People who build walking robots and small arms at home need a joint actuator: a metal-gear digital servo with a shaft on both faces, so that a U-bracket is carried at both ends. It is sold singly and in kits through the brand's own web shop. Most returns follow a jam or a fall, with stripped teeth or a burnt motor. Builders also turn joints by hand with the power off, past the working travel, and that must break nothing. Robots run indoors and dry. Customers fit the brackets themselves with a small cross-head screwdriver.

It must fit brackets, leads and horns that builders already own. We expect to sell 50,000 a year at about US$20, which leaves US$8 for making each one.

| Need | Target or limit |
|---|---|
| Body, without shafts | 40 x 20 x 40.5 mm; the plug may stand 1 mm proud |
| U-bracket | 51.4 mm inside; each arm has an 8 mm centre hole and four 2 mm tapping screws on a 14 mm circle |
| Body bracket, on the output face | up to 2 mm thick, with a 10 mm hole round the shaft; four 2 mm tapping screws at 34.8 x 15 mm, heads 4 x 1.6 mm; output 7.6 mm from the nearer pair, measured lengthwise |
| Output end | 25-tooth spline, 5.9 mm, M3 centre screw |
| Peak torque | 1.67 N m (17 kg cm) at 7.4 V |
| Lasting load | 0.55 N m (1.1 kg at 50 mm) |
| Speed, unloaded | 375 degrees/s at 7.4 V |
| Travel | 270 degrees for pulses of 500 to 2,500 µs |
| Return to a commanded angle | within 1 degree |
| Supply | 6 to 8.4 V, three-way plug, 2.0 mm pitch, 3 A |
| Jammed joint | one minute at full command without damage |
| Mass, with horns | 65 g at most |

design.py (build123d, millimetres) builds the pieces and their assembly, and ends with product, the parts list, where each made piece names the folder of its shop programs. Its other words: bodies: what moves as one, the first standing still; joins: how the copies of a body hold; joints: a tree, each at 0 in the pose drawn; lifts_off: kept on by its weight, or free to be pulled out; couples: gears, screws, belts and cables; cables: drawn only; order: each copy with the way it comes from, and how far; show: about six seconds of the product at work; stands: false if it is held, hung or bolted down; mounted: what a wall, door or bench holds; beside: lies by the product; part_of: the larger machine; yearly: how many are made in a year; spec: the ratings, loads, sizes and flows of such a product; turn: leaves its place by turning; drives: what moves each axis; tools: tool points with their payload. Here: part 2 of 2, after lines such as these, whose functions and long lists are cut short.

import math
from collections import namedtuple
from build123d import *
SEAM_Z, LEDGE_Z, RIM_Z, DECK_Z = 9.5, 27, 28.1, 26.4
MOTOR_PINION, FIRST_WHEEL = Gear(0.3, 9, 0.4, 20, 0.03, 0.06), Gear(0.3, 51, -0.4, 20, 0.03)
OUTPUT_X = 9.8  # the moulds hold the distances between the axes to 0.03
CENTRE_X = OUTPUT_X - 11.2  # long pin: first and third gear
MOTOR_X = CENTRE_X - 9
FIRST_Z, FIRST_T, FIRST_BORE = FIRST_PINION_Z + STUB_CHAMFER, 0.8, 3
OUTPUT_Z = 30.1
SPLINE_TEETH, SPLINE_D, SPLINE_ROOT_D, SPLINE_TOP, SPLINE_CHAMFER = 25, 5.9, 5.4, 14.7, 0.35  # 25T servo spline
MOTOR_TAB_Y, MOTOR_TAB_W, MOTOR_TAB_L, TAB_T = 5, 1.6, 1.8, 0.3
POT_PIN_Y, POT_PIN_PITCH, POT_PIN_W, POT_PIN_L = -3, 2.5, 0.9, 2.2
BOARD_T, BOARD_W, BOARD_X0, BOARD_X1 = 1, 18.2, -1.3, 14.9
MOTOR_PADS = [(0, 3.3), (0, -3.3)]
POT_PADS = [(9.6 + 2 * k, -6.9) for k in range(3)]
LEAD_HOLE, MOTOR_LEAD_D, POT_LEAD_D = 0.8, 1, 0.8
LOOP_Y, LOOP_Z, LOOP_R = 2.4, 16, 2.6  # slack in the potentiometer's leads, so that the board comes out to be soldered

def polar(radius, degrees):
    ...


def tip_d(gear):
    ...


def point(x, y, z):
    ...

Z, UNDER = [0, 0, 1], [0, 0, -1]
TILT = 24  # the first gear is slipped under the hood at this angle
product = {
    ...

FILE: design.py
    # At stall 2.35 A give 7 mN m, x 304 x 0.8 = 1.7 N m, at any supply from 6 to 8.4 V; at 7.4 V 19500 rpm / 304 = 385 degrees a second
    "drives": [{"joint": "output", "by": ["Motor-1", "Motor shaft-1"], "rated": 0.55, "peak": 1.67, "speed": 375, "brake": False}],
    "tools": [{"on": "Output gear-1", "at": point(OUTPUT_X, 0, OUTPUT_Z + SPLINE_TOP), "payload_kg": 1.1}],  # in use it hangs on a bracket, 50 from the axis (0.54 N m)
    # Supply rails
    #   7.4 V (6 to 8.4), 1 A at rated torque, 2.35 A at most: from the robot's controller, through the 3 A socket, to the H-bridge Q1 to Q4
    #   3.3 V, 10 mA: from the regulator U2 to the controller U1 and the potentiometer
    #   The bridge returns through the shunt R6. U1 limits it to 2.35 A, at 8.4 V and in a reversal too, and after the heat of 3 s of stall
    #   to 1 A, which still lifts the rated load (1.4 W, about 70 K at the motor's can). The fuse is the robot's.
    # Motor: the two halves of the bridge, by the red and the black lead (AWG 26)
    # Potentiometer: 3.3 V, wiper to the controller's ADC, and ground, by three thin leads (AWG 30)
    # Command: pulses of 500 to 2500 us on the socket's third pin; the first is ground, the middle one the supply.
    # The robot's stop button cuts the 7.4 V outside.
    "cables": [
        *[{"d": MOTOR_LEAD_D, "finish": f"{colour} plastic", "through": [
            ["case", point(x, y, SEAM_Z), UNDER],
            ["case", point(x, y, 6.4), UNDER],
            ["case", point(x - 3.8, y * 1.15, 2.6), [-1, math.copysign(0.2, y), 0]],
            ["case", point(MOTOR_X + TAB_T / 2, math.copysign(MOTOR_TAB_Y, y), 2.6), [-1, 0, 0]],
        ]} for (x, y), colour in zip(MOTOR_PADS, ("red", "black"))],
        *[{"d": POT_LEAD_D, "finish": f"{colour} plastic", "through": [
            ["case", point(x, y, SEAM_Z + BOARD_T), Z],
            ["case", point(x, y + LOOP_R, LOOP_Z - LOOP_R), [0, 1, 0]],
            ["case", point(pin_x, LOOP_Y, LOOP_Z - LOOP_R), [0, 1, 0]],
            ["case", point(pin_x, LOOP_Y + LOOP_R, LOOP_Z), Z],
            ["case", point(pin_x, LOOP_Y, LOOP_Z + LOOP_R), [0, -1, 0]],
            ["case", point(pin_x, POT_PIN_Y + TAB_T / 2, LOOP_Z + LOOP_R), [0, -1, 0]],
        ]} for (x, y), pin_x, colour in zip(POT_PADS, [OUTPUT_X + k * POT_PIN_PITCH for k in (-1, 0, 1)], ("red", "yellow", "black"))],
    ],
    "order": [
        {"put": ["Middle case-1"]},
        {"put": ["Pin bush-1"], "from": Z, "travel": 12},
        {"group": "first gear", "steps": [{"put": ["First wheel-1"]}, {"put": ["First pinion-1"], "from": Z, "travel": 5}]},
        {"put": ["@first gear"], "turn": {"at": point(CENTRE_X - tip_d(FIRST_WHEEL) / 2, 0, FIRST_Z), "axis": [0, -1, 0], "angle": TILT},
         "path": [[polar(2.5, TILT)[0], 0, polar(2.5, TILT)[1]], [0, 0, 15]]},
        {"put": ["Long pin-1"], "from": Z, "travel": 15},
        {"group": "motor", "steps": [{"put": ["Motor-1", "Motor shaft-1"]}, {"put": ["Motor pinion-1"], "from": Z, "travel": 5}]},
        {"put": ["@motor"], "from": UNDER, "travel": 25},
        {"put": ["Motor screw-1", "Motor screw-2"], "from": Z, "travel": 20},
        {"put": ["Potentiometer-1", "Potentiometer shaft-1"], "from": UNDER, "travel": 30},
        {"put": ["Potentiometer screw-1", "Potentiometer screw-2"], "from": UNDER, "travel": 25},
        {"group": "board", "steps": [{"put": ["Control board-1"]}, {"put": ["Socket-1"], "from": UNDER, "travel": 5}]},
        # Motor and potentiometer come with their leads on. These are soldered to the board outside the case; then it drops over its two keys.
        {"put": ["@board"], "from": UNDER, "travel": 12},
        {"put": ["Bottom cover-1"], "from": UNDER, "travel": 15},
        {"put": ["Short pin-1"], "from": Z, "travel": 12},
        {"group": "second gear", "steps": [{"put": ["Second wheel-1"]}, {"put": ["Second pinion-1"], "from": Z, "travel": 5}]},
        {"put": ["@second gear"], "from": Z, "travel": 15},
        {"put": ["Bearing inner ring-1", "Bearing outer ring-1"], "from": Z, "travel": 15},  # pressed home by its inner ring
        {"put": ["Output gear-1"], "from": Z, "travel": 15},  # slips over the bearing, and is turned until its slot drops on the tab
        {"group": "third gear", "steps": [{"put": ["Third pinion-1"]}, {"put": ["Third wheel-1"], "from": Z, "travel": 5}]},
        {"put": ["@third gear"], "from": Z, "travel": 20},
        {"group": "top cover", "steps": [
            {"put": ["Top cover-1"]},
            {"put": ["Pin bush-2", "Pin bush-3"], "from": Z, "travel": 15},
            {"put": ["Bearing inner ring-2", "Bearing outer ring-2"], "from": Z, "travel": 15},
        ]},
        {"put": ["@top cover"], "from": Z, "travel": 20},
        {"put": [f"Case screw-{k}" for k in range(1, 5)], "from": Z, "travel": 20},
        {"put": ["Main horn-1", "Idler horn-1", "Horn screw-1", "Idler screw-1"], "from": Z, "travel": 20},
    ],
    "show": [
        {"move": {"output": 135}, "seconds": 1.5},
        {"move": {"output": -135}, "seconds": 2.5},
        {"move": {"output": 45}, "seconds": 1.3},
        {"move": {"output": 0}, "seconds": 0.7},
    ],
    "stands": False,
    "mounted": ["Middle case-1"],  # in use a bracket is screwed to the corners of the top cover before the main horn goes on
    "part_of": "robot",
    "beside": ["Top cover-1", "Pin bush-2", "Pin bush-3", "Bearing inner ring-2", "Bearing outer ring-2", *[f"Case screw-{k}" for k in range(1, 5)],
               "Main horn-1", "Idler horn-1", "Horn screw-1", "Idler screw-1"],
    "spec": {
        "grams": 57,  # closed, with its horns
        "volts": 7.4, "watts": 22,
        "loads": [{"joint": "output", "newton_metres": 1.67}],
        "work": [{"drive": "rotor", "by": "motor", "out": "output", "travel": 270, "newtons": 1670, "rated": 7}],
        "mates": [["Output gear-1", "M3"]],
    },
}
